Hello all,

We run dinosaur parks and lend figures to museums, and our visitors ask for one really big animal. Please design a life-size animatronic sauropod dinosaur that stands on its four feet, moves its neck, head, mouth, eyelids and tail, and calls. It need not walk. We want twelve a year.

It should be 14 to 17.5 m long. Our halls have 5 m clear under the beams, and nothing may touch them at any moment of the show. It stands on a concrete pad of 2 by 4 m, held by M20 anchors. Everything travels in 12 m containers with a door of 2.34 by 2.58 m, and the whole animal may weigh 2.2 t at most. The snout should rise and fall by at least 1.3 m, and the tail's tip should sweep at least 2.5 m.

Outdoors it sees -20 to +60 °C and rain, so the electrics must be IP65. Shows run in side winds up to 12 m/s, and it must survive 35 m/s. Somebody will jump up and hang on the end of the tail: count on 75 kg, or 1500 N with the jerk. What visitors can reach on the animal must be soft.

Our control cabinet supplies 24 V through an 80 A breaker; plan on 1270 W of running load. The cabinet also holds the show controller and the visitor sensor. Our staff must be able to change any drive on site without cutting the animal open.

We can pay about 45,000 euros each. The builder is a metal fabricator with a small soft-moulding bay. There is no money for press dies, and its fitters lift no more than 30 kg by hand.

Regards,
Exhibits purchasing

**Design reasoning**

**What the site and the visitors ask**

Four cases size the steel and the drives.

- A 35 m/s wind presses with 750 Pa. With a drag factor of 0.8 this gives 800 N on the front half of the neck with the head, 260 N of it on the head alone, and 1500 N on the tail.
- Shows run at 12 m/s, where these forces fall to (12/35)² = 0.12 of that.
- A visitor puts 1500 N on the tail's steel end, 5.28 m behind the hips' pivot: 7.9 kN m.
- Head and neck put about 3 kN m on the shoulder pivot, an estimate until they are weighed.

**Choosing the layout**

| Question | Chosen | Rejected, and why |
|---|---|---|
| Neck posture | Level, ±8° at the shoulders | Raised by 30°: the snout stands at 3.0 + 5.6 × sin 30° = 5.8 m, over the 5 m limit |
| Neck's weight | Counterweight in the chest | Drive alone: 3.0 + 0.27 kN m for the skin exceeds its rated 2.9 kN m |
| Joint drives | Worm gearmotor, crank and rod | Gearmotor on the pivot: the tail's gives 0.8 × 750 × 0.42 = 252 N m and 548 is needed. Hydraulics add a power pack and hoses to the price |
| Tail | One driven joint, three sprung | One stiff length swings like a gate. Driving every joint adds three motors, leads and fuses |
| Covering | Moulded foam lengths, thin folded sleeves at joints | One continuous thick skin would resist every joint and bar access |

A crank shorter than its lever also bounds the travel, so a runaway motor cannot keep winding the joint.

**Balancing 5.6 m of neck**

The neck rocks on a 55 mm shaft with 50 mm journals, in two pillow blocks 500 mm apart. A lever reaches back into the chest with eight steel plates of 24.8 kg, 1.34 m behind the pivot: 199 kg × 9.81 × 1.34 m = 2.6 kN m. About 0.4 kN m is left for the drive, plus the sleeve's 0.27. The stack is split into eight so that each plate stays under the fitters' 30 kg. A power-off brake holds the neck when the supply is cut.

The rear neck is a truss of 80 × 40 × 3 chords. The front neck has two 50 × 25 × 2 chords, one above the other. A gale bends them sideways. At the vent holes near their root this gives 800 N × 1.34 m / 5360 mm³ = 200 MPa, too close to the yield of S235, so they are S355.

**Torque at each axis**

| Axis | Needed, N m | Motor × ratio × efficiency × lever | Rated / peak, N m |
|---|---|---|---|
| Neck lift | 670: imbalance 400, sleeve 270 | 1.27 × 900 × 0.38 × 6.8 | 2900 / 3480 |
| Neck bend | 180: wind 130, sleeve 50 | 0.48 × 500 × 0.45 × 2.6 | 280 / 360 |
| Head turn | 37: wind 16, sleeve 21 | 60 W, 300:1 | 48 / 85 |
| Head nod | 79: weight 50, sleeve 29 | 60 W, 300:1 | 80 / 140 |
| Jaw | 6 for the sleeve, plus its own weight | 40 W, 70:1 | 15 / 28 |
| Tail sway | 548: wind 358, sleeve and motion 190 | 0.8 × 750 × 0.42 × 2.5 | 630 / 825 |

A 5 W, 12 V gearmotor works both eyelids through a double crank. Slip clutches protect the neck bend, head turn, head nod and tail drives. Each drive reads its angle on the output shaft, past any clutch, so it knows its position after a slip.

**A tail that people hang on**

The kingpin bearings stand 510 mm apart. The visitor puts 7.9 / 0.51 = 15.5 kN on each and the tail's weight about 5 more: 21 kN of a static rating of 24.

The tubes step down from 80 × 160 × 3 to 40 × 60 × 3. At the last tube's root the stress is 1500 N × 1160 mm / 8690 mm³ = 200 MPa. The vent holes raise it to an estimated 250, so S235 would yield and S355 is used. The pins of the first two sprung joints reach an estimated 400 MPa; their quenched and tempered stainless yields at 600.

The tail ends with its steel. A finer tip, 0.6 m long on a 12 mm glass-fibre rod, could not carry a person. Only 70 mm of foam reach beyond the last tube, less than a hand's width, and are glued to its cap. A drain in the underside lets the rain out.

In a 35 m/s wind the tail's clutch slips and a stop arm meets a rubber buffer 250 mm from the pivot: 3.0 kN m / 0.25 m = 12 kN. Behind it, spring pairs of 815, 370 and 105 N m/rad centre the passive joints, which end on buffers.

**Skin that moves and opens**

Silicone is brushed into a mould, backed with stretch fabric because sponge does not stick to it, and the sponge is foamed into the fabric. All sleeves but the nod's and the jaw's slide on round-bar hoops at most 225 mm apart, and unzip. Five zipped hatches open the body and the rear neck, and the face is a mask on hook-and-loop tape. The nod's sleeve closes on the mask and the throat with the same tape: glued there, it would have to be cut to reach the nod motor.

**Making twelve a year without dies**

| Pieces | Material | Process, and what it asks |
|---|---|---|
| Base, legs, body frame, trusses | S235; S355 where stress is high | Sawn and welded; closed tubes get vent holes for the zinc bath |
| Plates, levers, formers | S235, S355 | Laser cut from stock plate; threads plugged during galvanising |
| Forks | S355 plate | Laser cut and bent to a U |
| Ribs and hoops | S235 bar | Bent cold, to four or five radii a piece |
| Kingpin hubs | S355 tube, S235 plate ends | Bored in line after the last weld |
| Pins | C45, stainless 420 | Turned; a hexagon socket holds them while the nut is run on |
| Skins | Foam under silicone | Moulded by hand |
| Claws, teeth | Polyurethane rubber | Poured |
| Eyelids | PA12 | Printed |

The price favours stock sections, bought gearmotors and bearing units, and one 60 W gearmotor type for both head axes. S355 is kept to the pieces that need it.

**Power and leads**

The trunk cable, 2 × 16 mm², climbs inside the left foreleg to a sealed box behind the belly hatch. Each branch has its own fuse and keyed plugs, and hangs in a slack loop at each pivot that it crosses. The eyelid lead has M8 plugs that fit no 24 V socket.

**Building, shipping, servicing**

Weldments are finished and galvanised before bushes, bearings, rubber, drives or harness go on. The neck's skins are drawn on over the head before the jaw is hung, and the tail is fitted and covered segment by segment. The animal ships as base with legs, body with neck, and tail. On site the base is anchored, the body is craned on by four lugs, the hips are bolted and the tail is pinned on. The lift motor comes out downward through the chest's lower hatch, with the neck propped.

**Check against the order**

| Target | Verdict |
|---|---|
| 14 to 17.5 m long | Met: 15.0 m |
| Under 5 m in motion | Met: 4.45 m with neck and head fully raised |
| Pad 2 × 4 m, M20 anchors | Met: 1.78 × 3.5 m over the claws; ten anchor lugs |
| Container | Met: the base with legs is the tallest, 2.48 of the door's 2.58 m, and the widest, 1.78 of 2.34 m; the body is the longest at 9.7 m |
| 2.2 t | To be tested: 1.6 t is an estimate |
| Snout travel 1.3 m | Met: 2 × 5.61 × sin 8° = 1.56 m |
| Tail sweep 2.5 m | To be measured: 2 × 5.35 × sin 15° = 2.77 m, which leaves only 11% for any lag of the sprung joints |
| Shows at 12 m/s | Met within rated torque at the neck, the head's turn and the tail; to be tested at the nod, which needs 79 of its 80 N m, and at the jaw, whose weight is still to be measured |
| Survive 35 m/s | To be tested; clutches slip and sprung joints may stand at 11°. The pull on the anchors is still to be worked out |
| 1500 N on the tail | Met by calculation at the end of the steel, where the tail ends too; the stresses at vent holes and pins are to be tested |
| IP65 | Met by each electrical unit; the skin only sheds rain |
| -20 to +60 °C | To be tested |
| Soft to touch | Met: hide, claws and teeth are soft; the steel base is bare. The teeth come down to about 2.1 m with neck, head and jaw fully lowered, where hard resin would miss the need, so they are poured in the claws' rubber. The glass eyes and their hard lids stay above 2.5 m |
| 24 V, 1270 W | Met: 24 V × 53 A = 1270 W with every drive at its rating; 70 A peak is under the breaker's 80 |
| Drives changed without cutting | Met for the neck, head turn, jaw and eyelid motors, through hatches, sleeves and mask. To be tested for the nod motor: its sleeve turns back from the tape to the yoke's hoop, which opens 265 mm underneath for a motor 219 mm long, and the 46 mm left must also take the rolled sleeve, about 20 mm thick. To be tested for the tail's, which must be turned to pass its hatch |
| 30 kg by hand | Met for the counterweight's plates, 24.8 kg, and the heaviest drive, 19.5 kg; the frames need a hoist, and so do the two body skins, each about 8.4 m² × 52 mm × 150 kg/m³ = 66 kg. The hind legs' skins come near the limit and must be weighed; over 30 kg they need the hoist too |
| 45,000 euros | Not costed; stock sections, shared drives and no dies serve it |
| Calls | Met: a 60 W speaker with its own player sits over slots in the belly |
| Twelve a year | Not shown: the moulding bay's hours for twelve sets of skins must be worked out |

Some weak spots stay open. The nod drive has almost no margin at its rating; if the head, once weighed, asks for more, it needs a stronger gearmotor. The tail's natural period, about 3.8 s, lies among the show's move times, so the timing needs tuning. The drain under the tail's tip must be kept open. Beyond about 20° of jaw opening, a slit shows behind the palate: the gullet must reach higher, or the show must open the jaw less.

Two trials hold up the release: the nod motor's way out and the tail motor's, because the staff must be able to change any drive without cutting. The head's weight, the anchors' pull and the price must be settled by then too.

design.py (build123d, millimetres) builds the pieces and their assembly, and ends with product, the parts list, where each made piece names the folder of its shop programs. Its other words: bodies: what moves as one, the first standing still; joins: how the copies of a body hold; joints: a tree, each at 0 in the pose drawn; stops: copies that meet at the end of a range; loops: pins that close a linkage; springs: their two ends; cables: drawn only; order: each copy with the way it comes from, and how far; show: about six seconds of the product at work; stands: false if it is held, hung or bolted down; mounted: what a wall, door or bench holds; yearly: how many are made in a year; spec: the ratings, loads, sizes and flows of such a product; drives: what moves each axis; tools: tool points with their payload. Part 1 of 4:

FILE: design.py
"""Animatronic sauropod, 15.0 m: a galvanised steel skeleton on a bolt-down base, seven crank drives, a foam body under silicone.

The animal faces -y, its left flank is +x.
"""
import functools
import math
from bisect import bisect
from collections import namedtuple

from build123d import *


# ---------------------------------------------------------------- axes
BASE_TOP = 120
LIFT = Vector(0, -560, 3000)  # neck lift, about x
BEND = Vector(0, -3100, 3185)  # neck side bend, upright
TURN = Vector(0, -5050, 3325)  # head turn, upright
NOD = Vector(0, -5350, 3370)  # head nod, about x
JAW = Vector(0, -5670, 3309)  # jaw hinge, about x
EYE = Vector(94, -5786, 3480)  # centre of the left eye; its lid turns about y
TAIL_PINS = [Vector(0, 3500, 2810), Vector(0, 5100, 2820), Vector(0, 6400, 2770), Vector(0, 7600, 2630)]  # the sway, then three sprung joints
GAPE, LIP_SLOPE = 23, 12  # the jaw stands this far open; shut, the mouth falls so much toward the snout
JAW_AT = Pos(JAW) * Rot(GAPE + LIP_SLOPE, 0, 0)
LIFT_RANGE, BEND_RANGE, TURN_RANGE, NOD_RANGE, JAW_RANGE, BLINK, SWAY_RANGE, WHIP_RANGE = 8, 15, 25, 15, 30, 60, 15, 8

# ---------------------------------------------------------------- the sculpture
# Neck, body and tail: y, half width, underside, top line, height of the widest line.
TRUNK = [
    (-5715, 122, 3222, 3584, 3385), (-5660, 137, 3212, 3584, 3382), (-5590, 144, 3203, 3582, 3370), (-5500, 147, 3190, 3578, 3352), (-5200, 158, 3136, 3545, 3298),
    (-4900, 174, 3084, 3515, 3250), (-4300, 200, 3014, 3498, 3190), (-3700, 220, 2960, 3490, 3150), (-3100, 246, 2892, 3482, 3105), (-2500, 282, 2800, 3476, 3045),
    (-1900, 328, 2692, 3484, 2985), (-1300, 385, 2560, 3498, 2920), (-900, 438, 2452, 3530, 2890), (-540, 500, 2295, 3578, 2860), (-250, 562, 2060, 3636, 2790),
    (100, 628, 1862, 3680, 2690), (500, 688, 1762, 3668, 2610), (1050, 728, 1725, 3605, 2560), (1600, 718, 1755, 3530, 2570), (2200, 645, 1905, 3465, 2630),
    (2800, 535, 2125, 3385, 2720), (3500, 415, 2330, 3290, 2800), (4300, 322, 2460, 3190, 2820), (5100, 258, 2540, 3105, 2820), (6400, 185, 2570, 2965, 2770),
    (7600, 125, 2495, 2765, 2630), (8600, 72, 2365, 2525, 2445), (8800, 62, 2333, 2474, 2404), (8825, 56, 2335, 2462, 2399),
    (8840, 44, 2345, 2446, 2396), (8850, 30, 2360, 2428, 2394),
]
NECK_RIDGE = [(-5620, 0), (-5400, 16), (-4300, 28), (-2500, 38), (-1200, 50), (-750, 42), (-400, 0)]  # y, height of the rib line along each side
RIDGE_ANGLE, RIDGE_WIDTH = 116, (22, 8)  # degrees from the top line; it rises gently from above and tucks in sharply below
# Folds where the skin flexes, and the neck's wrinkles between them: from y, to y, pitch, depth.
FOLDS = [(-5600, -4660, 118, 8), (-4660, -3440, 244, 7), (-3440, -2960, 160, 8), (-2960, -1500, 292, 11), (-1500, -200, 185, 20), (3300, 4050, 250, 16), (4950, 5450, 165, 8),
         (6250, 6680, 143, 6), (7450, 7800, 116, 4)]
# Ridges and creases: their line in y and z, half width, rise.
COLLAR = [([(-5620, 3350), (-5580, 3395), (-5545, 3450), (-5535, 3510)], 24, 11)]  # the roll of skin behind the jaw
WARTS, WART = (-4980, -4770, -4560), (133, 36, 7, 14)  # under the ridge behind the head: their y; degrees from the top line, half length, half width in degrees, rise

# Legs: side, y of the foot, y of the hip flange.
LEGS = {"left fore": (1, -60, 420), "right fore": (-1, 190, 440), "left hind": (1, 2850, 2420), "right hind": (-1, 1880, 2060)}
TRACK, HIP_Z = 572, 2350  # the columns' distance from the middle, height of their upper flanges
# z, outward and rearward of the column, half width, half depth
FORELEG = [(BASE_TOP, 0, 0, 200, 212), (200, 0, 0, 198, 210), (330, 4, 0, 184, 194), (520, 8, 0, 184, 196), (850, 22, 6, 204, 220), (1200, 32, 10, 232, 252),
           (1550, 34, 0, 246, 286), (1900, 28, -20, 258, 335), (2250, 12, -50, 272, 400), (2600, -40, -110, 290, 450), (2950, -140, -180, 280, 420),
           (3250, -280, -250, 215, 300), (3400, -400, -300, 100, 150)]
HINDLEG = [(BASE_TOP, 0, -15, 235, 270), (200, 0, -15, 230, 258), (350, 2, 0, 198, 214), (540, 4, 4, 194, 212), (850, 10, 10, 222, 254), (1200, 14, -10, 252, 305),
           (1450, 14, -30, 266, 350), (1800, 0, -20, 268, 390), (2250, -60, 10, 285, 470), (2600, -120, 40, 300, 520), (2950, -200, 70, 280, 470),
           (3150, -290, 90, 200, 340), (3250, -400, 100, 90, 170)]
FORE_TOES, HIND_TOES = (-84, -42, 0, 42, 84), (-69, -23, 23, 69)  # degrees from straight ahead
TOE_REACH, TOE_HEIGHT, TOE_WIDTH = 56, 165, 14
FORE_FOLDS, HIND_FOLDS = [(290, 630, 115, 8), (1230, 1730, 145, 12)], [(290, 700, 115, 10), (1180, 1790, 150, 20)]  # wrists and elbows, ankles and knees
ARM_ROLL = (2290, 60, 48, 24)  # the roll of skin round the outside of each upper arm: z, how far it falls toward the rear, half width, rise

# Skull: y, half width, palate, crown, lip line.
SKULL = [(-6170, 20, 3246, 3280, 3254), (-6163, 46, 3238, 3316, 3252), (-6144, 73, 3228, 3364, 3244), (-6110, 94, 3218, 3425, 3236), (-6060, 107, 3218, 3482, 3238),
         (-6000, 114, 3240, 3538, 3264), (-5945, 120, 3272, 3572, 3302), (-5890, 126, 3284, 3574, 3312), (-5840, 133, 3292, 3580, 3318), (-5755, 146, 3326, 3592, 3360),
         (-5690, 151, 3316, 3588, 3364), (-5630, 146, 3280, 3580, 3366), (-5510, 147, 3270, 3574, 3360)]
SKULL_FULLNESS = [(-5760, 2.5, 4), (-5600, 2, 3)]  # y, above and below the lip line
# Swellings and hollows of the face: y, z, half length, half height, rise.
FACE = [(-5790, 3542, 62, 24, 28),  # brow
        (-5858, 3516, 30, 20, 14),  # its front end
        (-5786, 3484, 46, 40, -18),  # eye socket
        (-5982, 3493, 38, 27, -26),  # hollow of the nasal arch
        (-5982, 3491, 18, 13, 17),  # the boss in it
        (-5965, 3350, 70, 34, -7),  # cheek hollow
        (-5790, 3358, 80, 16, 5),  # cheek bone
        (-5655, 3468, 14, 46, -15)]  # ear
FACE_LINES = [([(-5995, 3413), (-5945, 3430), (-5895, 3420), (-5857, 3388), (-5806, 3376), (-5759, 3394), (-5712, 3440)], 10, -11),  # crease from the snout round under the eye
              ([(-5975, 3442), (-5940, 3454), (-5885, 3448)], 13, 8),  # ridge over it
              ([(-5692, 3400), (-5684, 3460), (-5690, 3520)], 13, 6),  # rim ahead of the ear
              *COLLAR]
ORBIT = (-5786, 3472, 74, 17, 12)  # the ring round the eye: y, z, radius, half width, rise
NOSTRIL, NASAL_RIM = (-6106, 3370, 26, 13, 10), (-5982, 3491, 54, 13, 5)  # likewise
NOSTRIL_PIT = (60, 15)  # x of its floor, radius
# Lower jaw, with its lip level, from its hinge: y, half width, underside, top of the lip, widest line.
MANDIBLE = [(-486, 20, -26, 4, -6), (-478, 46, -46, 8, -4), (-456, 71, -72, 8, -6), (-416, 88, -88, 4, -12), (-360, 98, -86, 0, -18), (-280, 108, -88, 10, -12),
            (-190, 121, -104, 2, -20), (-120, 141, -126, 14, -24), (-60, 150, -132, 16, -28), (-10, 147, -130, 14, -26), (30, 143, -128, 12, -24)]
MANDIBLE_FULLNESS = (4, 2.7)
JAW_LINES = [([(-455, -10), (-200, -10)], 13, 6),  # lip
             ([(-440, -36), (-345, -38), (-205, -42)], 13, -6),  # groove under it
             *(([(y - 3, -36), (y + 3, -36)], 13, 9) for y in range(-330, -200, 40)),  # scales in the groove
             ([(-105, -40), (-70, -40)], 48, 12)]  # jowl
JAW_HEEL = 30  # its rear edge slants forward by this angle from top to bottom
# A pleated sleeve runs from the jaw's heel into the throat. Its share of that way, y at the hinge's height, lean, half width, underside, top line, widest line, fullness
JAW_SLEEVE = [(0, -5664.6, GAPE + LIP_SLOPE - JAW_HEEL, 149, 3163, 3350, 3262, 2.5), (1, -5625, 30, 135, 3196, 3356, 3330, 1.9)]
JAW_SLEEVE_WALL, JAW_PLEATS = 8, (3, 12)  # their number and depth; as the jaw shuts they flatten, and it stretches by a quarter
JAW_CORE_TAPER = 8  # its sides thicken by so much toward the throat, and its core draws forward

# The skin is moulded in lengths: sponge of 35 kg/m3 behind a hide of silicone. The hide is a ninth of the wall, 1.5 to 6 mm, so the skin weighs 0.15 g/cm3 and stretches at 0.06 MPa.
# Sponge doesn't stick to silicone, so a stretch fabric ties them: it lies half in the hide's last coat, and the sponge is foamed into its dry back.
# Sponge is glued to sponge and steel with contact adhesive; the hide's seams are closed with silicone over a strip of the fabric.
# A thin sleeve with folds bridges each joint. It is lined with nylon knit, and slides on hoops of its own. Its far seam is a barrel about the joint's axis; its near seam is a zip, from which it turns back like a cuff.
# sleeve: pivot, axis, y of its near seam, radius of its far seam, wall
SLEEVES = {"Root sleeve": (LIFT, "x", -540, 760, 32), "Bend sleeve": (BEND, "z", -2940, 430, 16), "Turn sleeve": (TURN, "z", -4700, 215, 18), "Nod sleeve": (NOD, "x", -5150, 270, None),
           "Sway sleeve": (TAIL_PINS[0], "z", 3300, 640, 32), "Tail sleeve 1": (TAIL_PINS[1], "z", 4930, 420, 20), "Tail sleeve 2": (TAIL_PINS[2], "z", 6240, 330, 16),
           "Tail sleeve 3": (TAIL_PINS[3], "z", 7440, 260, 14)}
# Each zip lies in a rebate in the fixed skin, under a lip of the sleeve or hatch. The hide and its fabric line both: one tape is sewn to the rebate's floor, the other to a land at the lip's root.
# Between land and edge the lip leaves a channel for coil and slider, and is lifted to reach them.
LAP, LAND, LIP, REBATE = 38, 12, 4.5, 12  # widths of the rebate and the land, thickness of the lip, depth of the rebate
ZIP = 1.5
# covering: the sleeve that it starts on, y of its far end
COVERINGS = {"Rear neck skin": ("Root sleeve", -2940), "Front neck skin": ("Bend sleeve", -4700), "Tail skin 1": ("Sway sleeve", 4930),
             "Tail skin 2": ("Tail sleeve 1", 6240), "Tail skin 3": ("Tail sleeve 2", 7440), "Tail tip skin": ("Tail sleeve 3", 8850)}
RIBS = [-450, -150, 120, 700, 1000, 1520, 1780, 2240, 2660, 2980, 3270]  # y of the body's ribs
# The room inside runs straight from one of these to the next: y, wall
WALLS = [(-5760, 17), (-5660, 17), (-5500, 19), (-5150, 21), (-4700, 29), (-3400, 34), (-2940, 38), (-1080, 60), (-800, 52), (-540, 52), *((y, 52) for y in RIBS), (3300, 50),
         (3950, 48), (4930, 40), (5380, 36), (6240, 32), (6630, 28), (7440, 24), (7780, 24), (8800, 24)]
FACETS = 24  # the cores are built up from flat boards
SHOULDER_SEAM, HIP_TONGUE = 2400, (145, 2215)  # the leg sleeves end here; the cap over each hip flange has a tongue over the lower bolts: half width, z
LEG_ROOM = [(230, 151, 0), (520, 154, 2), (1050, 159, 40), (1600, 164, 85), (2420, 172, 85)]  # z, radius about the column, stretch fore and aft
FORMER_HEIGHTS = (520, 1050, 1600)
THROAT_SEAM = 3335
EYE_R, LID_R, LID_WALL = 28, 31, 2
# The last tube of the tail ends here. Only 70 mm of foam reach beyond it, so that a visitor who hangs on the tip hangs on steel.
TAIL_TUBE_START, TAIL_TUBE_END = TAIL_PINS[3] + Vector(0, 20, 0), Vector(0, 8780, 2407)
TIP = Plane(TAIL_TUBE_END, x_dir=(1, 0, 0), z_dir=TAIL_TUBE_END - TAIL_TUBE_START)  # its y points down
# The drooping end of the tail drains through its underside, at the lowest point of its room.
TIP_DRAIN, TIP_DRAIN_AT, TIP_DRAIN_PIN, TIP_DRAIN_DRAFT = 10, (0, 35, -1), 150, 1  # diameter, where it starts from the last tube's end, length and draft of the pin that moulds it


def curve(rows):
    """A function through the rows, by their first column; smooth, and never overshooting them."""
    keys = [r[0] for r in rows]
    rates = [[(v - u) / (b[0] - a[0]) for u, v in zip(a[1:], b[1:])] for a, b in zip(rows, rows[1:])]
    slopes = [rates[0], *([2 * p * q / (p + q) if p * q > 0 else 0 for p, q in zip(a, b)] for a, b in zip(rates, rates[1:])), rates[-1]]

    def at(s):
        k = min(max(bisect(keys, s) - 1, 0), len(rows) - 2)
        h = keys[k + 1] - keys[k]
        t = min(max((s - keys[k]) / h, 0), 1)
        return [(1 + 2 * t) * (1 - t) ** 2 * a + t * (1 - t) ** 2 * h * p + t * t * (3 - 2 * t) * b + t * t * (t - 1) * h * q
                for a, b, p, q in zip(rows[k][1:], rows[k + 1][1:], slopes[k], slopes[k + 1])]
    return at


def sin(degrees):
    return math.sin(math.radians(degrees))


def cos(degrees):
    return math.cos(math.radians(degrees))


def tan(degrees):
    return math.tan(math.radians(degrees))


def bell(*offsets):
    return math.exp(-sum(v * v for v in offsets))


def folded(folds, s, wander):
    """How deep the skin lies in its folds at s; they wander by a share of their pitch, and die out at both ends."""
    return sum(depth * sin(180 * (s - a) / (b - a)) ** 0.8 * sin(180 * ((s - a) / pitch + wander)) ** 2 for a, b, pitch, depth in folds if a < s < b)


def relief(lines, y, z):
    """How far ridges and creases raise the skin at y and z."""
    def distance(a, b):
        dy, dz = b[0] - a[0], b[1] - a[1]
        t = min(max(((y - a[0]) * dy + (z - a[1]) * dz) / (dy * dy + dz * dz), 0), 1)
        return math.hypot(y - a[0] - t * dy, z - a[1] - t * dz)
    return sum(rise * bell(min(map(distance, line, line[1:])) / width) for line, width, rise in lines)


trunk_at, ridge_at, skull_at, fullness_at, mandible_at = map(curve, (TRUNK, NECK_RIDGE, SKULL, SKULL_FULLNESS, MANDIBLE))


def trunk_point(y, angle, sunk=0):
    """The skin of neck, body and tail, or a layer sunk under it, at an angle from the top line round the left flank."""
    half, low, top, mid = trunk_at(y)
    down = abs((angle + 180) % 360 - 180)
    fold = folded(FOLDS, y, 0.3 * cos(2 * down) + 0.5 * cos(down)) * (0.55 + 0.45 * cos(1.3 * (down - 50)))
    ridge = ridge_at(y)[0] * bell((down - RIDGE_ANGLE) / RIDGE_WIDTH[down > RIDGE_ANGLE])
    fold += sunk - WART[3] * sum(bell((y - at) / WART[1], (down - WART[0]) / WART[2]) for at in WARTS)
    x, z = (half - fold + ridge) * sin(angle), mid + ((top - mid if down < 90 else mid - low) - fold) * cos(angle)
    return x + relief(COLLAR, y, z) * math.tanh(x / 45), y, z


def column_y(leg, z):
    _, foot, hip = LEGS[leg]
    return foot + (hip - foot) * (z - BASE_TOP) / (HIP_Z - BASE_TOP)


@functools.cache
def leg_at(leg):
    return curve(FORELEG if "fore" in leg else HINDLEG)


def toes(leg):
    return FORE_TOES if "fore" in leg else HIND_TOES


def leg_point(leg, z, angle):
    """The skin of a leg, at an angle from straight ahead round toward +x."""
    side = LEGS[leg][0]
    out, back, wide, deep = leg_at(leg)(z)
    ahead = (angle + 180) % 360 - 180
    rise = TOE_REACH * bell((z - BASE_TOP) / TOE_HEIGHT) * sum(bell((ahead - toe) / TOE_WIDTH) for toe in toes(leg))
    rise -= folded(FORE_FOLDS if "fore" in leg else HIND_FOLDS, z, 0.35 * sin(2 * angle * side) + 0.3 * cos(angle)) * (0.65 + 0.35 * cos(angle))
    if "fore" in leg:
        rise += ARM_ROLL[3] * bell((z - ARM_ROLL[0] - ARM_ROLL[1] * cos(angle)) / ARM_ROLL[2]) * max(side * sin(angle), 0) ** 2
    return side * (TRACK + out) + (wide + rise) * sin(angle), column_y(leg, z) + back - (deep + rise) * cos(angle), z


def full_point(row, fullness, angle):
    """x and z on a full oval, at an angle from its top."""
    half, low, top, mid = row
    high, n = (top - mid, fullness[0]) if cos(angle) > 0 else (mid - low, fullness[1])
    r = (abs(sin(angle)) ** n + abs(cos(angle)) ** n) ** (-1 / n)
    return half * r * sin(angle), mid + high * r * cos(angle)


def skull_point(y, angle):
    x, z = full_point(skull_at(y), fullness_at(y), angle)
    rise = relief(FACE_LINES, y, z) + sum(h * bell((y - cy) / ly, (z - cz) / lz) for cy, cz, ly, lz, h in FACE)
    rise += sum(h * bell((math.hypot(y - cy, z - cz) - r) / w) for cy, cz, r, w, h in (ORBIT, NOSTRIL, NASAL_RIM))
    return x + rise * math.tanh(x / 45), y, z


def mandible_point(y, angle):
    x, z = full_point(mandible_at(y), MANDIBLE_FULLNESS, angle)
    return x + relief(JAW_LINES, y, z) * math.tanh(x / 45), y, z


def jaw_sleeve_point(share, angle, sunk=0):
    y, lean = between(JAW_SLEEVE, share)[:2]
    half, low, top, mid, fullness = between(JAW_SLEEVE, share * math.tanh(6 * share))[2:]  # it leaves the heel squarely
    around = max(-cos(angle), 0) ** 4 if sunk else (0.6 - 0.4 * cos(angle)) ** 2  # inside, the pleats die out toward the hinge
    rise = JAW_PLEATS[1] * sin(180 * JAW_PLEATS[0] * share) ** 2 * (1 - share / 3) * around - sunk
    x, z = full_point((half + rise - JAW_CORE_TAPER * share * bool(sunk), low - rise, top, mid), (4, fullness), angle)
    return x, y + (JAW.Z - z) * tan(lean), z


def spread(a, b, pitch):
    count = max(round(abs(b - a) / pitch), 3)
    return [a + (b - a) * k / count for k in range(count + 1)]


def meridian(point, stations, angle, band):
    """Splines along the skin through the stations, band by band; they share their tangents."""
    last, numbered = len(stations) - 1, list(enumerate(stations))

    def at(k):
        return Vector(point(*between(numbered, k), angle))

    def slope(k):
        a, b = max(k - 0.25, 0), min(k + 0.25, last)
        return (at(b) - at(a)) / (b - a)

    knots = [round(last * k / count) for count in [math.ceil(last / band)] for k in range(count + 1)]
    bands = [(range(a, b + 1), slope(a) * b, slope(b) * b) for a, b in zip(knots, knots[1:])]  # each at a pace of its own, so that a loft keeps it whole
    return Wire([Edge.make_spline([at(k) for k in ks], ends, parameters=[k / ks[-1] for k in ks], scale=False) for ks, *ends in bands])


def sculpted(point, stations, strips=14, steps=4, band=5):
    """A solid through a point function: narrow strips are lofted across its meridians."""
    angles = [(k / steps + 0.5) * 360 / strips for k in range(strips * steps)]
    lines = [meridian(point, stations, a, band) for a in angles]
    ribbons = [Shell.make_loft((lines + lines[:1])[k:k + steps + 1]) for k in range(0, len(lines), steps)]
    ends = []
    for s in (stations[0], stations[-1]):
        rim = [Vector(point(s, a)) for a in angles[::steps]]
        ends.append(Face(Wire([min(r.edges(), key=lambda e: (e @ 0 + e @ 1 - a - b).length) for r, a, b in zip(ribbons, rim, rim[1:] + rim[:1])])))
    return Solid(Shell([face for r in ribbons for face in r.faces()] + ends)).fix()


def boarded(sections):
    """A solid of flat boards through sections that have the same number of corners."""
    sections = [[Vector(p) for p in section] for section in sections]
    outlines = [sections[0], sections[-1]]
    for near, far in zip(sections, sections[1:]):
        for a, b, c, d in zip(near, near[1:] + near[:1], far[1:] + far[:1], far):
            flat = abs((b - a).cross(d - a).normalized().dot(c - a)) < 1e-7
            outlines += [[a, b, c, d]] if flat else [[a, b, c], [a, c, d]]
    return Solid(Shell([Face(Wire.make_polygon(outline)) for outline in outlines])).fix()


def between(rows, s):
    """Straight from row to row, by their first column."""
    k = min(max(bisect([r[0] for r in rows], s) - 1, 0), len(rows) - 2)
    t = (s - rows[k][0]) / (rows[k + 1][0] - rows[k][0])
    return [a + (b - a) * t for a, b in zip(rows[k][1:], rows[k + 1][1:])]


def slab(x=(-2000, 2000), y=(-7000, 10000), z=(0, 4500)):
    return Solid.make_box(*(abs(b - a) for a, b in (x, y, z)), Plane((min(x), min(y), min(z))))


def drum(centre, way, radius, length):
    return Solid.make_cylinder(radius, length, Plane(Vector(centre) - Vector(way) * (length / 2), z_dir=way))


def prism_x(outline, x0, x1):
    """An outline of (y, z) points, drawn out along x."""
    return Solid.extrude(Face(Wire.make_polygon([(x0, y, z) for y, z in outline])), (x1 - x0, 0, 0))


def room_within(walls):
    return [(y, half - wall, low + wall, top - wall, mid) for y, wall in walls for half, low, top, mid in [trunk_at(y)]]


ROOM = room_within(WALLS)
TIP_ROOM_END = WALLS[-1][0]


def oval(y, grow=0.0, room=ROOM):
    """The room's left half at y as four arcs of 45 degrees, from the top line down: (centre x, centre z, radius)."""
    half, low, top, mid = between(room, y)
    arcs = []
    for high, way in ((top - mid, 1), (mid - low, -1)):
        mean, lean = (half + high) / 2, (high - half) / 2 / (math.sqrt(2) - 1)
        arcs += [(0, mid + way * (high - mean + lean), mean - lean + grow), (half - mean - lean, mid, mean + lean + grow)][::way]
    return arcs


def room_section(y, grow, room):
    """Flats that touch the oval all round."""
    arcs, step = oval(y, grow, room), 360 / FACETS
    flats = [(a, cx * sin(a) + cz * cos(a) + r) for k in range(FACETS // 2) for a in [(k + 0.5) * step] for cx, cz, r in [arcs[int(a // 45)]]]
    flats = [(-flats[0][0], flats[0][1]), *flats, (360 - flats[-1][0], flats[-1][1])]
    left = [((q * cos(a) - p * cos(b)) / sin(step), y, (p * sin(b) - q * sin(a)) / sin(step)) for (a, p), (b, q) in zip(flats, flats[1:])]
    return left + [(-x, y, z) for x, y, z in left[-2:0:-1]]


def trunk_room(a, b, grow=0, room=ROOM):
    a, b = sorted((a, b))
    return boarded([room_section(y, grow, room) for y in (a, *(r[0] for r in room if a + 1 < r[0] < b - 1), b)])


def sleeve_rooms(sleeve):
    pivot, _, near, radius, wall = SLEEVES[sleeve]
    return room_within([(y, wall) for y in spread(*sorted((near, pivot.Y + outward(sleeve) * (radius + 20))), 160)]) if wall else ROOM


def sleeve_room(sleeve):
    pivot, _, near, radius, wall = SLEEVES[sleeve]
    return trunk_room(near - outward(sleeve) * (2 if wall else 20), pivot.Y + outward(sleeve) * (radius + 20), room=sleeve_rooms(sleeve))


@functools.cache
def under_hide(a, b, depth):
    """All that lies deeper than this under the trunk's skin, from one y to another."""
    return sculpted(functools.partial(trunk_point, sunk=depth), spread(*sorted((a, b)), 32))


def lap_zone(sleeve, start=-LAP, end=0):
    """Two y, measured outward from a sleeve's near seam."""
    return [SLEEVES[sleeve][2] + outward(sleeve) * v for v in (start, end)]


def sleeve_rebate(sleeve):
    return slab(y=lap_zone(sleeve, end=5)) - under_hide(*lap_zone(sleeve, -LAP - 10, 10), REBATE)


def barrel(sleeve, grow):
    pivot, axis, _, radius, _ = SLEEVES[sleeve]
    return drum(pivot, (1, 0, 0) if axis == "x" else (0, 0, 1), radius + grow, 1800)


def outward(sleeve):
    """1 where the tail runs away from the body, -1 along the neck."""
    return 1 if SLEEVES[sleeve][0].Y > 0 else -1


def seam_start(sleeve):
    """The y where the sleeve's far seam comes nearest its pivot."""
    pivot, axis, _, radius, _ = SLEEVES[sleeve]
    half, low, top, _ = trunk_at(pivot.Y + outward(sleeve) * radius * 0.6)
    reach = max(top - pivot.Z, pivot.Z - low) if axis == "x" else half + ridge_at(pivot.Y)[0]
    return pivot.Y + outward(sleeve) * round(math.sqrt(radius**2 - reach**2) - 20)


def behind_seam(sleeve, grow=0):
    """All that lies on the body's side of a sleeve's far seam."""
    return barrel(sleeve, grow) + slab(y=(SLEEVES[sleeve][0].Y - outward(sleeve) * 400, seam_start(sleeve) + outward(sleeve) * 5))


# Each soft piece is its sculpted body less its cores; the moulds are made from the same solids.
@functools.cache
def sleeve_form(name):
    pivot, _, near, radius, _ = SLEEVES[name]
    way = outward(name)
    pitch = next(p for a, b, p, _ in FOLDS if a < pivot.Y < b) / 5
    zipped = name != "Nod sleeve"
    body = sculpted(trunk_point, spread(near - way * (10 + LAP * zipped), pivot.Y + way * (radius + 10), pitch)) & behind_seam(name)
    if not zipped:
        return body, [behind_seam("Turn sleeve") + sleeve_room(name)]
    lap = [slab(y=lap_zone(name, -400, -LAP)), under_hide(*lap_zone(name, -LAP - 5, -LAND), LIP), under_hide(*lap_zone(name, -LAND - 5), REBATE - ZIP)]
    return body, [sleeve_room(name).fuse(*lap)]


@functools.cache
def covering_body(name):
    sleeve, far = COVERINGS[name]
    if far == TRUNK[-1][0]:  # closer and closer over the tail's round end
        return sculpted(trunk_point, [*spread(seam_start(sleeve), far - 150, 80), *(far - ahead for ahead in (90, 50, 25, 10, 0))])
    return sculpted(trunk_point, spread(seam_start(sleeve), far, 55 if far < 0 else 80))


def tip_drain():
    with BuildPart(Plane(TIP.from_local_coords(TIP_DRAIN_AT), z_dir=TIP.y_dir)) as pin:
        Cone(TIP_DRAIN / 2, TIP_DRAIN / 2 + TIP_DRAIN_PIN * tan(TIP_DRAIN_DRAFT), TIP_DRAIN_PIN, align=ON_FLOOR)
    return pin.part


@functools.cache
def covering_form(name):
    sleeve, far = COVERINGS[name]
    cuts = [sleeve_rebate(following) for following, (_, _, near, _, _) in SLEEVES.items() if near == far]
    if name == "Rear neck skin":
        cuts.append(hatch_opening("Neck hatch"))
    core = behind_seam(sleeve) + trunk_room(seam_start(sleeve), min(far + outward(sleeve) * 20, TIP_ROOM_END))
    if not cuts:
        core = core - TIP.location * slab((-200, 200), (-200, 200), (T5, 200))  # the soft end bears on the last tube's cap
        return covering_body(name), [core, tip_drain() - core]
    return covering_body(name).cut(*cuts), [core]


def hollowed(body, cores):
    with BuildPart() as skin:
        add(body)
        for core in cores:
            add(core, mode=Mode.SUBTRACT)
    return skin.part


def make_sleeve(name):
    return hollowed(*sleeve_form(name))


def make_sleeve_zip(name):
    return hollowed(under_hide(*lap_zone(name), REBATE - ZIP), [under_hide(*lap_zone(name, -LAP - 10, 10), REBATE)])


def make_covering(name):
    return hollowed(*covering_form(name))


BODY_FRONT, BODY_REAR = SLEEVES["Root sleeve"][2], SLEEVES["Sway sleeve"][2]
# About each hip flange, under the leg's skin; it reaches down so far that the body is lowered on the standing legs
HIP_WINDOW, HIP_WINDOW_X = [(-165, 160), (165, 160), (165, -335), (135, -365), (-135, -365), (-165, -335)], 340
DRAINS = [(770, 28), (850, 28), (930, 28), (1200, 15)]  # y, half length: slots in the belly's seam, for sound and rain
# Zipped hatches between ribs and hoops, in the right flank and under the chest: y, and z or x, from and to
HATCHES = {"Chest hatch": (-435, -165, 2500, 3200), "Belly hatch": (1015, 1505, 2150, 2860), "Rump hatch": (2995, 3210, 2480, 2860),
           "Brisket hatch": (135, 685, -290, 290), "Neck hatch": (-2800, -2315, 2960, 3260)}


def hatchway(name, inset=0):
    y0, y1, a, b = HATCHES[name]
    start = Plane((0, 0, 2200), x_dir=(0, 1, 0), z_dir=(0, 0, 1)) if name == "Brisket hatch" else Plane.YZ.offset(-100)
    with BuildPart() as way:
        with BuildSketch(start), Locations(((y0 + y1) / 2, (a + b) / 2)):
            RectangleRounded(y1 - y0 - 2 * inset, b - a - 2 * inset, 60 - inset)
        extrude(amount=-800)
    return way.part


def under_hatch(name, depth):
    return under_hide(HATCHES[name][0] - LAP - 20, HATCHES[name][1] + LAP + 20, depth)


@functools.cache
def hatch_opening(name):
    """The way through the skin, with the rebate round it."""
    return hatchway(name, -LAP) - (under_hatch(name, REBATE) - hatchway(name))


@functools.cache
def torso_body():
    stations = [BODY_FRONT + (BODY_REAR - BODY_FRONT) * (0.4 * t + 0.6 * t * t) for t in spread(0, 1, 1 / 44)]
    return sculpted(trunk_point, stations, 18, 3)


@functools.cache
def torso_form(side):
    windows = [prism_x([(LEGS[leg][2] + dy, HIP_Z + dz) for dy, dz in HIP_WINDOW], side * HIP_WINDOW_X, side * 900) for leg in LEGS if LEGS[leg][0] == side]
    drains = [slab((-12, 12), (y - half, y + half), (1600, 1900)) for y, half in DRAINS]
    openings = [hatch_opening(name) for name in HATCHES if name == "Brisket hatch" or (side < 0 and name != "Neck hatch")]
    return torso_body().cut(*windows, *drains, *openings, sleeve_rebate("Root sleeve"), sleeve_rebate("Sway sleeve")), [trunk_room(BODY_FRONT - 20, BODY_REAR + 20)]


@functools.cache
def hatch_form(name):
    """Its core steps down from the lip to the land, and from there to the room."""
    plug = hatchway(name, ZIP) - trunk_room(HATCHES[name][0] - 20, HATCHES[name][1] + 20)
    land = hatchway(name, -LAND) - under_hatch(name, REBATE - ZIP)
    return (covering_body("Rear neck skin") if name == "Neck hatch" else torso_body()) & hatchway(name, 0.5 - LAP), [under_hatch(name, LIP) - land - plug]


def make_hatch(name):
    return hollowed(*hatch_form(name))


def make_hatch_zip(name):
    return hollowed(hatchway(name, 0.5 - LAP) & under_hatch(name, REBATE - ZIP), [hatchway(name), under_hatch(name, REBATE)])


def make_body_skin(side):
    with BuildPart() as skin:
        add(hollowed(*torso_form(side)))
        split(bisect_by=Plane.YZ, keep=Keep.TOP if side > 0 else Keep.BOTTOM)
    return skin.part


def leg_section(leg, z, radius, stretch, wall=None):
    """Flats round the column; with a wall, they reach out to the thigh's skin wherever that is wider."""
    side, (out, back, wide, deep), step = LEGS[leg][0], leg_at(leg)(z), 360 / FACETS
    flats = [(a, max(radius + stretch * abs(cos(a)), side * out * sin(a) + back * cos(a) + math.hypot(wide * sin(a), deep * cos(a)) - wall if wall else 0)) for a in spread(0, 360, step)]
    return [(side * TRACK + (q * cos(a) - p * cos(b)) / sin(step), column_y(leg, z) + (p * sin(b) - q * sin(a)) / sin(step), z) for (a, p), (b, q) in zip(flats, flats[1:])]


def cap_section(leg, z, wall):
    """The outer half of the thigh's oval, open toward the body."""
    side, (out, back, wide, deep) = LEGS[leg][0], leg_at(leg)(z)
    half = [(side * (TRACK + out + (wide - wall) * sin(a)), column_y(leg, z) + back - (deep - wall) * cos(a), z) for a in spread(0, 180, 360 / FACETS)]
    return half + [(side * 200, y + 6 * s, z) for s, (_, y, _) in ((1, half[-1]), (-1, half[0]))]


CLAW = (32, 80, 4)  # radius, length, radius of its blunt tip
CLAW_Z, CLAW_SUNK, CLAW_DROOP = BASE_TOP + 46, 24, 16


def claw_places(leg):
    """Each claw lies along its x, from its root in the toe."""
    return [Pos(leg_point(leg, CLAW_Z, toe)) * Rot(0, 0, toe - 90) * Rot(0, CLAW_DROOP, 0) * Pos(-CLAW_SUNK, 0, 0) for toe in toes(leg)]


def claw_sockets(leg):
    return [place * Solid.make_cylinder(CLAW[0], 150, Plane.YZ) for place in claw_places(leg)]


def hip_tongue(leg):
    side, _, y = LEGS[leg]
    return slab((side * (TRACK + 40), side * 1000), (y - HIP_TONGUE[0], y + HIP_TONGUE[0]), (HIP_TONGUE[1], SHOULDER_SEAM + 10))


@functools.cache
def leg_form(leg):
    stations = [*spread(BASE_TOP, 1780, 27), 1812, *(spread(1852, SHOULDER_SEAM, 42) if "fore" in leg else (1852, 1905, 1975, 2065, 2170, 2285, SHOULDER_SEAM))]
    body = sculpted(functools.partial(leg_point, leg), stations, 18, 4)
    upper = boarded([*(leg_section(leg, *row) for row in LEG_ROOM[:-1]), leg_section(leg, *LEG_ROOM[-1], wall=44)])
    sole = boarded([leg_section(leg, BASE_TOP - 20, LEG_ROOM[0][1] + 20, 0), leg_section(leg, *LEG_ROOM[0])])
    return body.cut(hip_tongue(leg), *claw_sockets(leg)), [upper, sole, torso_body()]


def make_leg_skin(leg):
    return hollowed(*leg_form(leg))


@functools.cache
def cap_form(leg):
    top = (FORELEG if "fore" in leg else HINDLEG)[-1][0]
    body = sculpted(functools.partial(leg_point, leg), spread(HIP_TONGUE[1] - 10, top, 42 if "fore" in leg else 90), 10, 4) & (slab(z=(SHOULDER_SEAM, 4000)) + hip_tongue(leg))
    return body, [boarded([cap_section(leg, z, wall) for z, wall in ((HIP_TONGUE[1] - 20, 46), (SHOULDER_SEAM - 20, 46), (2600, 50), (2800, 75), (2950, 170))]), torso_body()]


def make_hip_cap(leg):
    return hollowed(*cap_form(leg))


# The skull's room, open below: y, half width, shoulder, top
SKULL_ROOM = [(-6140, 36, 3270, 3292), (-6105, 70, 3280, 3372), (-6040, 86, 3300, 3458), (-5950, 96, 3345, 3520), (-5850, 108, 3365, 3544), (-5785, 113, 3385, 3558),
              (-5745, 122, 3390, 3562), (-5720, 122, 3390, 3562), (-5660, 112, 3380, 3556), (-5480, 112, 3370, 3548)]
SKULL_ARCH = [(1, 0), (0.93, 0.5), (0.66, 0.8), (0.33, 0.95)]  # its corners from the shoulder up, in parts of the half width and the rise


def skull_section(y, bottom):
    half, shoulder, top = between(SKULL_ROOM, y)
    left = [(half, bottom), *((half * a, shoulder + (top - shoulder) * b) for a, b in SKULL_ARCH)]
    return [(x, y, z) for x, z in (*left, (0, top), *((-x, z) for x, z in left[::-1]))]


@functools.cache
def skull_room():
    return boarded([skull_section(row[0], 3150) for row in SKULL_ROOM])


def behind_mask(gap):
    """The skull's skin is a mask that lifts off its frame; hook-and-loop tape, sewn to the fabric across the whole edge, holds it to the throat and the nod sleeve."""
    return [behind_seam("Nod sleeve", gap), slab(y=(JAW.Y - 15, -5400), z=(3000, THROAT_SEAM + gap))]


def make_nape_tape():
    rear, (sleeve, throat) = seam_start("Nod sleeve"), behind_mask(ZIP)
    seam = (sleeve + throat) & slab(y=(JAW.Y - 15, rear), z=(THROAT_SEAM, 3700))
    return hollowed(seam & trunk_room(JAW.Y - 20, rear + 5, 13), [*behind_mask(0), trunk_room(JAW.Y - 25, rear + 10)])


def make_throat_tape():
    """It closes the nod sleeve on the throat, so that the sleeve can be turned back from the nod motor."""
    rear = seam_start("Nod sleeve")
    seam = behind_seam("Nod sleeve", ZIP) & slab(y=(JAW.Y - 15, rear), z=(3000, THROAT_SEAM))
    return hollowed(seam & trunk_room(JAW.Y - 20, rear + 5, 13), [behind_seam("Nod sleeve"), trunk_room(JAW.Y - 25, rear + 10)])


@functools.cache
def skull_form():
    front, rear = SKULL[0][0], SKULL[-1][0]
    body = sculpted(skull_point, [front, front + 2, front + 5, front + 10, front + 17, *spread(front + 26, rear, 10)], 22, 4)
    eyes = [Solid.make_cone(LID_R + 0.5, LID_R + 2.5, 110, Plane((side * 60, EYE.Y, EYE.Z), z_dir=(side, 0, 0))) for side in (1, -1)]
    pits = [drum((side * (NOSTRIL_PIT[0] + 30), *NOSTRIL[:2]), (1, 0, 0), NOSTRIL_PIT[1], 60) for side in (1, -1)]
    return body.cut(*behind_mask(ZIP), *eyes, *pits), [skull_room()]


def make_skull_skin():
    return hollowed(*skull_form())


@functools.cache
def throat_body():
    return sculpted(trunk_point, spread(TRUNK[0][0], seam_start("Nod sleeve"), 20))


@functools.cache
def throat_form():
    front, rear = TRUNK[0][0], seam_start("Nod sleeve")
    body = throat_body() - behind_seam("Nod sleeve", ZIP)
    above = prism_x([(front - 20, JAW.Z - 20), (JAW.Y - 15, JAW.Z + 8), (JAW.Y - 15, THROAT_SEAM), (-5400, THROAT_SEAM), (-5400, 3700), (front - 20, 3700)], -300, 300)
    return body, [above + trunk_room(front - 10, rear + 10)]


def make_throat_skin():
    return hollowed(*throat_form())


# The trough in the lower jaw: y, half width, floor
TROUGH = [(-468, 30, -26), (-448, 56, -50), (-410, 73, -68), (-280, 92, -70), (-190, 105, -86), (-120, 124, -110), (-60, 133, -117), (50, 133, -117)]
TROUGH_ARCH = [(1, 0.22), (0.92, 0.55), (0.72, 0.8), (0.4, 0.95)]


def trough_section(y, top):
    half, floor = between(TROUGH, y)
    left = [(half, top), *((half * a, floor * b) for a, b in TROUGH_ARCH)]
    return [(x, y, z) for x, z in (*left, (0, floor), *((-x, z) for x, z in left[::-1]))]


@functools.cache
def trough():
    return boarded([trough_section(row[0], 60) for row in TROUGH])


def behind_heel():
    return prism_x([(40 * tan(JAW_HEEL) + 6, 40), (-200 * tan(JAW_HEEL) + 6, -200), (120, -200), (120, 40)], -200, 200)


@functools.cache
def jaw_form():
    front, rear = MANDIBLE[0][0], MANDIBLE[-1][0]
    body = sculpted(mandible_point, [front, front + 3, front + 8, front + 16, front + 28, *spread(front + 44, rear, 16)], 14, 4)
    return body - behind_heel(), [trough()]


def make_jaw_skin():
    return hollowed(*jaw_form())


@functools.cache
def jaw_sleeve_form():
    """A half ring, whose two ends close on the throat at the corners of the mouth."""
    stations = spread(-1 / 24, 1, 1 / 24)
    body = sculpted(jaw_sleeve_point, stations, 14, 4, 4) & (JAW_AT * behind_heel()) & slab(z=(3000, JAW.Z + 5))
    room = sculpted(functools.partial(jaw_sleeve_point, sunk=JAW_SLEEVE_WALL), stations, 14, 4, 4) & slab(z=(3000, JAW.Z + 5 - JAW_SLEEVE_WALL))
    return body, [room, throat_body()]


def make_jaw_sleeve():
    return hollowed(*jaw_sleeve_form())


def claw_core():
    return Solid.make_cone(CLAW[0] - 7, 10, CLAW[1] - 20, Plane.YZ)


def make_claw():
    radius, length, tip = CLAW
    with BuildPart() as claw:
        with BuildSketch():
            with BuildLine():
                Polyline((length, tip), (length, 0), (0, 0), (0, radius), (CLAW_SUNK, radius))
                TangentArc((CLAW_SUNK, radius), (length, tip), tangent=(1, 0))
            make_face()
        revolve(axis=Axis.X)
        add(claw_core(), mode=Mode.SUBTRACT)
    return claw.part


# The tongue is moulded with the floor of the mouth and with the gullet, which slides up behind the palate as the jaw shuts.
FLOOR_TOP, FLOOR_THICK, FLOOR_REAR = -16, 10, -45
TONGUE = (220, 72, 14, -275)  # length, width, height, y of its middle
GULLET = (190, 85, 30, 8)  # radius about the hinge, half width, corner, wall
GULLET_SIDE = [(-2, FLOOR_TOP - 4), (-200, FLOOR_TOP - 4), (-200, 122), (-2, 43)]


def gullet(inset):
    radius, half, corner, _ = GULLET
    wheel = drum((0, 0, 0), (1, 0, 0), radius - inset, 2 * (half - inset))
    return wheel.fillet(corner - inset, wheel.edges().filter_by(GeomType.CIRCLE))


@functools.cache
def tongue_form():
    with BuildPart() as body:
        add(trough() & slab((-200, 200), (-500, FLOOR_REAR), (FLOOR_TOP - FLOOR_THICK, FLOOR_TOP)))
        with BuildSketch(Plane.XY.offset(FLOOR_TOP)), Locations((0, TONGUE[3])):
            SlotOverall(*TONGUE[:2], rotation=90)
        extrude(amount=TONGUE[2])
        fillet(body.edges().group_by(Axis.Z)[-1], TONGUE[2] - 2)
        add(gullet(0) & prism_x(GULLET_SIDE, -200, 200))
    radius, half, _, wall = GULLET
    return body.part, [(Pos(0, 0, FLOOR_TOP - 4) * gullet(wall)) & slab((-half, half), (-radius, 20), (FLOOR_TOP - FLOOR_THICK - 5, 150))]


def make_tongue():
    return hollowed(*tongue_form())


PALATE_SLOPE, PALATE_THICK = 14, 8
PALATE = Pos(0, -5740, 3345) * Rot(PALATE_SLOPE, 0, 0)  # its underside, at its rear end
PALATE_NOTCH = (90, 131)  # half width and length of the gullet's opening


def palate_edge(inset):
    """Its left edge, from the snout back."""
    rear = PALATE.position.Y
    return [(between(SKULL_ROOM, y)[0] - inset, (y - rear) / cos(PALATE_SLOPE)) for y in (SKULL_ROOM[0][0] + 2 + inset, *(r[0] for r in SKULL_ROOM[1:] if r[0] < rear - 10), rear)]


def make_palate():
    left = [*palate_edge(ZIP), (PALATE_NOTCH[0], 0), (PALATE_NOTCH[0], -PALATE_NOTCH[1])]
    return plate(left + [(-x, y) for x, y in left[::-1]], PALATE_THICK)


def make_mask_tape():
    outer, inner = ([(-x, y) for x, y in edge[::-1]] + edge for edge in (palate_edge(0), palate_edge(ZIP)))
    return plate(outer + inner[::-1], PALATE_THICK)


# half width and depth of the arch, height of the gum, length of a tooth, number of teeth, y of the arch's open end
TEETH = {"Upper teeth": (60, 76, 12, 22, 17, -314), "Lower teeth": (45, 56, 8, 20, 15, -376)}
TOOTH_R = 5


def make_teeth(row):
    wide, deep, gum, length, count, _ = TEETH[row]
    with BuildPart() as teeth:
        with BuildSketch():
            Ellipse(wide + TOOTH_R + 1.5, deep + TOOTH_R + 1.5)
            Ellipse(wide - TOOTH_R - 1.5, deep - TOOTH_R - 1.5, mode=Mode.SUBTRACT)
            with Locations((0, TOOTH_R + 2)):
                Rectangle(200, 200, align=(Align.CENTER, Align.MIN), mode=Mode.SUBTRACT)
        extrude(amount=gum)
        with Locations(*[(wide * cos(a), -deep * sin(a), gum) for a in spread(0, 180, 180 / (count - 1))]):
            Cone(TOOTH_R, TOOTH_R / 2, length, align=(Align.CENTER, Align.CENTER, Align.MIN))
    return teeth.part


# ---------------------------------------------------------------- the steel
T2, T3, T5, T6, T10, T13, T16, T19 = 1.9, 3.04, 4.76, 6.35, 9.53, 12.7, 15.88, 19.05  # stock plate
ON_FLOOR = (Align.CENTER, Align.CENTER, Align.MIN)
HANGING = (Align.CENTER, Align.CENTER, Align.MAX)
PITCH = {3: 0.5, 4: 0.7, 5: 0.8, 6: 1, 8: 1.25, 10: 1.5, 12: 1.75, 14: 2, 16: 2, 20: 2.5, 25: 1.5}
CLEARANCE = {3: 3.4, 4: 4.5, 5: 5.5, 6: 6.6, 8: 9, 10: 11, 12: 13.5, 14: 15.5, 16: 17.5, 20: 22}
DRILL_POINT, WELD_GAP = 118, 0.4  # the gap at each side where a cut notch takes a bar or tube


def plate(outline, thickness, holes=(), corner=0):
    """A cut plate: an outline of points, and holes (x, y, diameter)."""
    with BuildPart() as cut:
        with BuildSketch() as flat:
            Polygon(*outline, align=None)
            if corner:
                fillet(flat.vertices(), corner)
            for x, y, d in holes:
                with Locations((x, y)):
                    Circle(d / 2, mode=Mode.SUBTRACT)
        extrude(amount=thickness, dir=(0, 0, 1))
    return cut.part


def oblong(x0, x1, y0, y1):
    return [(x0, y0), (x1, y0), (x1, y1), (x0, y1)]


def corners(dx, dy, d=None, x=0, y=0):
    return [(x + i * dx, y + j * dy, d)[:3 if d else 2] for i in (-1, 1) for j in (-1, 1)]


Bore = namedtuple("Bore", "at along d depth finish blind", defaults=("", False))  # finish: "tap", "ream" or nothing


def bore_tool(bore):
    """What a drilled hole takes away. A blind hole ends in the drill's point; under a thread, its tapping drill goes three pitches deeper."""
    start = Plane(Vector(bore.at) - Vector(bore.along) * 8, z_dir=bore.along)
    tool = Solid.make_cylinder(bore.d / 2, bore.depth + 8, start)
    if bore.blind:
        pitch = PITCH[bore.d] if bore.finish == "tap" else 0
        core, deep = (bore.d - pitch) / 2, bore.depth + 8 + 3 * pitch
        tool += Solid.make_cylinder(core, deep, start) + Solid.make_cone(core, 0, core / tan(DRILL_POINT / 2), start.offset(deep))
    return tool


Length = namedtuple("Length", "section length bevels bores", defaults=((0, 0), ()))  # section: (w, h, wall) of a tube, (w, h) of a bar, (d,) of a round
STOCK = {}


def tube_corner(wall):
    return 1.5 * wall


def make_length(name):
    """A sawn length along x, with its slanted ends and its holes."""
    section, length, bevels, bores = STOCK[name]
    with BuildPart() as bar:
        with BuildSketch(Plane.YZ.offset(-200)):
            if len(section) == 1:
                Circle(section[0] / 2)
            elif len(section) == 2:
                Rectangle(*section)
            else:
                w, h, wall = section
                RectangleRounded(w, h, tube_corner(wall))
                RectangleRounded(w - 2 * wall, h - 2 * wall, tube_corner(wall) - wall, mode=Mode.SUBTRACT)
        extrude(amount=length + 400)
        for x, bevel, keep in ((0, bevels[0], Keep.TOP), (length, bevels[1], Keep.BOTTOM)):
            split(bisect_by=Plane((x, 0, 0), z_dir=(cos(bevel), 0, -sin(bevel))), keep=keep)
        for bore in bores:
            add(bore_tool(bore), mode=Mode.SUBTRACT)
    return bar.part


Bent = namedtuple("Bent", "section start heading moves")  # in the x-y plane; moves: a straight length, or (degrees to the left, radius)
BENT = {}
# Ribs and hoops are bent from bar: depth, width. The 12 mm bar yields at 68 N m, twice what a gale asks of it; a rib bears a push of 600 N.
HEAVY_BAR, MIDDLE_BAR, LIGHT_BAR = (12, 12), (10, 10), (4, 20)
SHARP_BEND, HOOP_SUNK = {HEAVY_BAR: 18, MIDDLE_BAR: 15, LIGHT_BAR: 12, (14,): 21, (10,): 15, (8,): 12, (6,): 12}, 1.5  # the radius of its sharp bends; how far it beds into the foam


def make_bent(name):
    section, start, heading, moves = BENT[name]
    spot, edges = Vector(*start), []
    for move in moves:
        way = Vector(cos(heading), sin(heading))
        if isinstance(move, tuple):
            angle, radius = move
            centre = spot + way.rotate(Axis.Z, math.copysign(90, angle)) * radius
            edges.append(Edge.make_three_point_arc(spot, *(centre + (spot - centre).rotate(Axis.Z, a) for a in (angle / 2, angle))))
            heading += angle
        else:
            edges.append(Edge.make_line(spot, spot + way * move))
        spot = edges[-1] @ 1
    with BuildPart() as bar:
        with BuildSketch(Plane(edges[0] @ 0, x_dir=(edges[0] % 0).rotate(Axis.Z, 90), z_dir=edges[0] % 0)):
            Circle(section[0] / 2) if len(section) == 1 else Rectangle(*section)
        sweep(path=Wire(edges))
    return bar.part


def through_corners(section, points, radius):
    """A bar bent round these corners."""
    legs = [Vector(*b) - Vector(*a) for a, b in zip(points, points[1:])]
    headings = [math.degrees(math.atan2(v.Y, v.X)) for v in legs]
    turns = [0, *((b - a + 180) % 360 - 180 for a, b in zip(headings, headings[1:])), 0]
    moves = []
    for leg, before, after in zip(legs, turns, turns[1:]):
        moves += [leg.length - radius * (tan(abs(before) / 2) + tan(abs(after) / 2)), (after, radius)]
    return Bent(section, points[0], headings[0], moves[:-1])


def hoop_arcs(y, bar):
    return oval(y, HOOP_SUNK - bar[0] / 2)


def keyhole_hoop(arcs, bar, spine_width, foot):
    """A hoop whose two ends turn down, as far as z = foot, and hang it on the sides of the spine."""
    (_, top_z, crown), (_, _, upper), (_, _, lower), (_, _, belly) = arcs
    x, bend = (spine_width + bar[0]) / 2, SHARP_BEND[bar]
    lost = math.degrees(math.asin((x + bend) / (crown - bend)))
    side = [top_z + (crown - bend) * cos(lost) - foot, (-90 - lost, bend), (lost - 45, crown), (-45, upper), (-45, lower)]
    return Bent(bar, (x, foot), 90, [*side, (-90, belly), *side[::-1]])


def body_rib(y):
    """Half a hoop, from the ridge plate round to the keel plate."""
    (_, top_z, crown), (_, _, upper), (_, _, lower), (_, _, belly) = hoop_arcs(y, HEAVY_BAR)
    first, last = (math.degrees(math.asin(T5 / 2 / (r - HEAVY_BAR[0] / 2))) for r in (crown, belly))
    return Bent(HEAVY_BAR, (crown * sin(first), top_z + crown * cos(first)), -first, [(first - 45, crown), (-45, upper), (-45, lower), (last - 45, belly)])


# Base and legs
RAIL, CROSS_MEMBER, COLUMN = (120, 120, 4), (60, 120, 4), (100, 100, 5)
BASE_FRONT, BASE_REAR, CROSS_MEMBER_Y = -280, 3030, (480, 1430, 2380)  # centre lines
# The foot plates are welded on with legs and body frame bolted up as their jig; the wide bolt holes, 3 mm each way at foot and hip, take up what the zinc bath moves.
FLANGE_D, LEG_BOLT, FLANGE_HOLE, FOOT_BOLTS, HIP_BOLTS, HIP_PLATE = 300, 16, 22, (95, 65), (100, 88), (135, 125)
HIP_LEDGE, LEDGE_LENGTH = (16, 25), 120  # the body is set down on these, and its bolts carry no weight
CONDUIT, CONDUIT_WALL = 40, 2  # where the trunk cable enters the left fore column
GUSSET = (85, 130)
LUG, ANCHOR_HOLE, LUG_Y, END_LUG_X = (110, 100), 24, (760, 1250, 2280), 170  # for M20 anchors, all clear of the feet from above


def make_foot_plate(bolt_hole, cable_hole):
    with BuildPart() as disc:
        Cylinder(FLANGE_D / 2, T19, align=ON_FLOOR)
        Cylinder(cable_hole / 2, T19, align=ON_FLOOR, mode=Mode.SUBTRACT)
        with Locations(*corners(*FOOT_BOLTS)):
            Cylinder(bolt_hole / 2, T19, align=ON_FLOOR, mode=Mode.SUBTRACT)
    return disc.part


def make_hip_plate(thickness, bolt_hole, apron=0):
    return plate(oblong(-HIP_PLATE[0], HIP_PLATE[0], -HIP_PLATE[1] - apron, HIP_PLATE[1]), thickness, corners(*HIP_BOLTS, bolt_hole), 30)


def tube_cap(section, thickness, holes):
    return plate(oblong(-section[0] / 2, section[0] / 2, -section[1] / 2, section[1] / 2), thickness, holes, tube_corner(section[2]))


def make_column_cap():
    return tube_cap(COLUMN, T10, [(0, 0, SOCKET["body"]), *corners(SOCKET["screws"], SOCKET["screws"], 4)])


def make_conduit():
    with BuildPart() as liner:
        Cylinder(CONDUIT / 2 - 0.2, RAIL[2] + 2 * T19, align=ON_FLOOR)
        Hole(CONDUIT / 2 - CONDUIT_WALL)
    return liner.part

def make_gusset():
    wide, high = GUSSET
    return plate([(0, 12), (12, 0), (wide, 0), (wide, 15), (15, high), (0, high)], T6)


def make_anchor_lug():
    return plate(oblong(0, LUG[0], -LUG[1] / 2, LUG[1] / 2), T13, [(LUG[0] - 45, 0, ANCHOR_HOLE)], 6)


def make_leg_former(z):
    radius, stretch = between(LEG_ROOM, z)
    with BuildPart() as former:
        with BuildSketch():
            SlotCenterToCenter(2 * stretch, 2 * (radius + HOOP_SUNK), rotation=90)
            with Locations((2 * WELD_GAP, 0)):  # it slides over the slanting column, and is welded against one side
                Rectangle(COLUMN[0] + 4 * WELD_GAP, COLUMN[1] + 5, mode=Mode.SUBTRACT)
            with Locations((0, 102 + stretch / 2), (0, -102 - stretch / 2)):
                Circle(30 + stretch / 2, mode=Mode.SUBTRACT)
        extrude(amount=T3)
    return former.part


# Body frame
SILL, TOP_RAIL, POST, BRACE = (100, 100, 4), (80, 80, 4), (60, 60, 3), (50, 50, 3)
FRAME_X, SILL_Y, TOP_RAIL_FRONT = 250, (-100, 2620), -720
SILL_TIES, TOP_TIES, POST_Y, BRACE_RUN = (-50, 420, 1250, 2060, 2420), (1300, 2300, 3160), (60, 860, 1660, 2460), 560
BLOCK = dict(height=57.2, length=206, width=60, foot=21, bolts=159, boss=57, ring=(50, 62, 51.6), race=(76, 24), set_screws=(30, 150))  # pillow block UCP210
PAD = (76, 220)
RAIL_TOP = LIFT.Z - BLOCK["height"] - T19
TOP_RAIL_Z, SILL_TOP = RAIL_TOP - TOP_RAIL[1] / 2, HIP_Z + SILL[1] / 2
BRIDGE_Y, BRIDGE_Z = 300, 3232  # it carries the buffer over the lever
Buffer = namedtuple("Buffer", "d high stud stud_length rubber grams")
BUFFERS = {"Small buffer": Buffer(25, 10, 6, 12, "polyurethane", 14), "Flat buffer": Buffer(50, 20, 10, 12, "polyurethane", 75), "Buffer": Buffer(50, 40, 10, 12, "polyurethane", 120),
           "Sway buffer": Buffer(80, 63, 12, 18, "400 J NR", 600)}
LIFTING_EYE = (90, 22)  # from the middle of the top rail, and its bore, for a 2 t shackle
SPINE_DEPTH, FLANK_WIDTH, LEG_WIDTH, RIB_NOTCH = 70, 45, 60, 8


def make_bearing_pad():
    return plate(oblong(-PAD[0] / 2, PAD[0] / 2, -PAD[1] / 2, PAD[1] / 2), T19, [(0, s * BLOCK["bolts"] / 2, 16) for s in (-1, 1)], 8)


def make_buffer_bridge():
    reach = FRAME_X + POST[0] / 2 + 10
    return plate(oblong(-reach, reach, -40, 40), T13, [(0, 20, BUFFERS["Buffer"].stud)], 8)


def make_lifting_lug():
    """It caps a top rail. The front pair's eyes stand outboard; the rear pair's stand up, clear of the sleeve, and these also carry the tail's buffers."""
    (eye, bore), half = LIFTING_EYE, TOP_RAIL[1] / 2 + 5
    return plate([(-half, -half), (half, -half), (eye + 30, -24), (eye + 30, 30), (eye, half), (-half, half)], T19, [(eye, 6, bore), (0, 0, BUFFERS["Sway buffer"].stud)], 10)


def following(edge, depth, feet, notch=0):
    """The outline of a strip that runs along the ribs, with a flat or a notch at each, and has feet (y, where it lands) on the frame."""
    front, rear = -HEAVY_BAR[1] / 2, HEAVY_BAR[1] / 2 + 2 * WELD_GAP
    seat = [(-12, notch), *[(front, notch), (front, 0), (rear, 0), (rear, notch)] * bool(notch), (12, notch)]
    outer = [(y + dy, v + dv) for y, v in edge for dy, dv in seat]
    inner = [(y, v + depth) for y, v in ((outer[0][0], edge[0][1]), *edge[1:-1], (outer[-1][0], edge[-1][1]))]
    for y, land in feet:
        inner += [(y + s * LEG_WIDTH / 2 + dy, v) for s in (-1, 1) for dy, v in ((0, land), (s * 12, between(edge, y + s * LEG_WIDTH / 2)[0] + depth))]
    clear = [p for p in inner if p[1] in [land for _, land in feet] or all(abs(p[0] - y) >= LEG_WIDTH / 2 + 11 for y, _ in feet)]
    return outer + sorted(clear, reverse=True)


def make_ridge_plate():
    edge = [(y, between(ROOM, y)[2] + HOOP_SUNK) for y in RIBS]
    return plate(following(edge, -SPINE_DEPTH, [(BRIDGE_Y, BRIDGE_Z + T13), *((y, RAIL_TOP) for y in TOP_TIES)]), T5)


def make_keel_plate():
    edge = [(y, between(ROOM, y)[1] - HOOP_SUNK) for y in RIBS]
    return plate(following(edge, SPINE_DEPTH, [(y, HIP_Z - SILL[1] / 2) for y in SILL_TIES[::2]]), T5)


def make_flank_stringer():
    edge = [(y, cx + math.sqrt((r - HEAVY_BAR[0] / 2) ** 2 - (abs(TOP_RAIL_Z - cz) + T5 / 2) ** 2)) for y in RIBS for cx, cz, r in [hoop_arcs(y, HEAVY_BAR)[1]]]
    return plate(following(edge, -FLANK_WIDTH, [(y, FRAME_X + TOP_RAIL[0] / 2) for y in (-300, 550, 1580, 2450, 3100)], RIB_NOTCH), T5)


# Neck truss, lever and counterweight
CHORD, DIAGONAL, MOTOR_POST, LEVER, FRONT_CHORD, LACING = (80, 40, 3), (30, 30, 2), (40, 40, 4), (80, 120, 4), (50, 25, 2), (4, 20)
CHORD_ROOT_Y, CHORD_ROOT_Z, CHORD_TIP = -520, (3290, 2720), 112
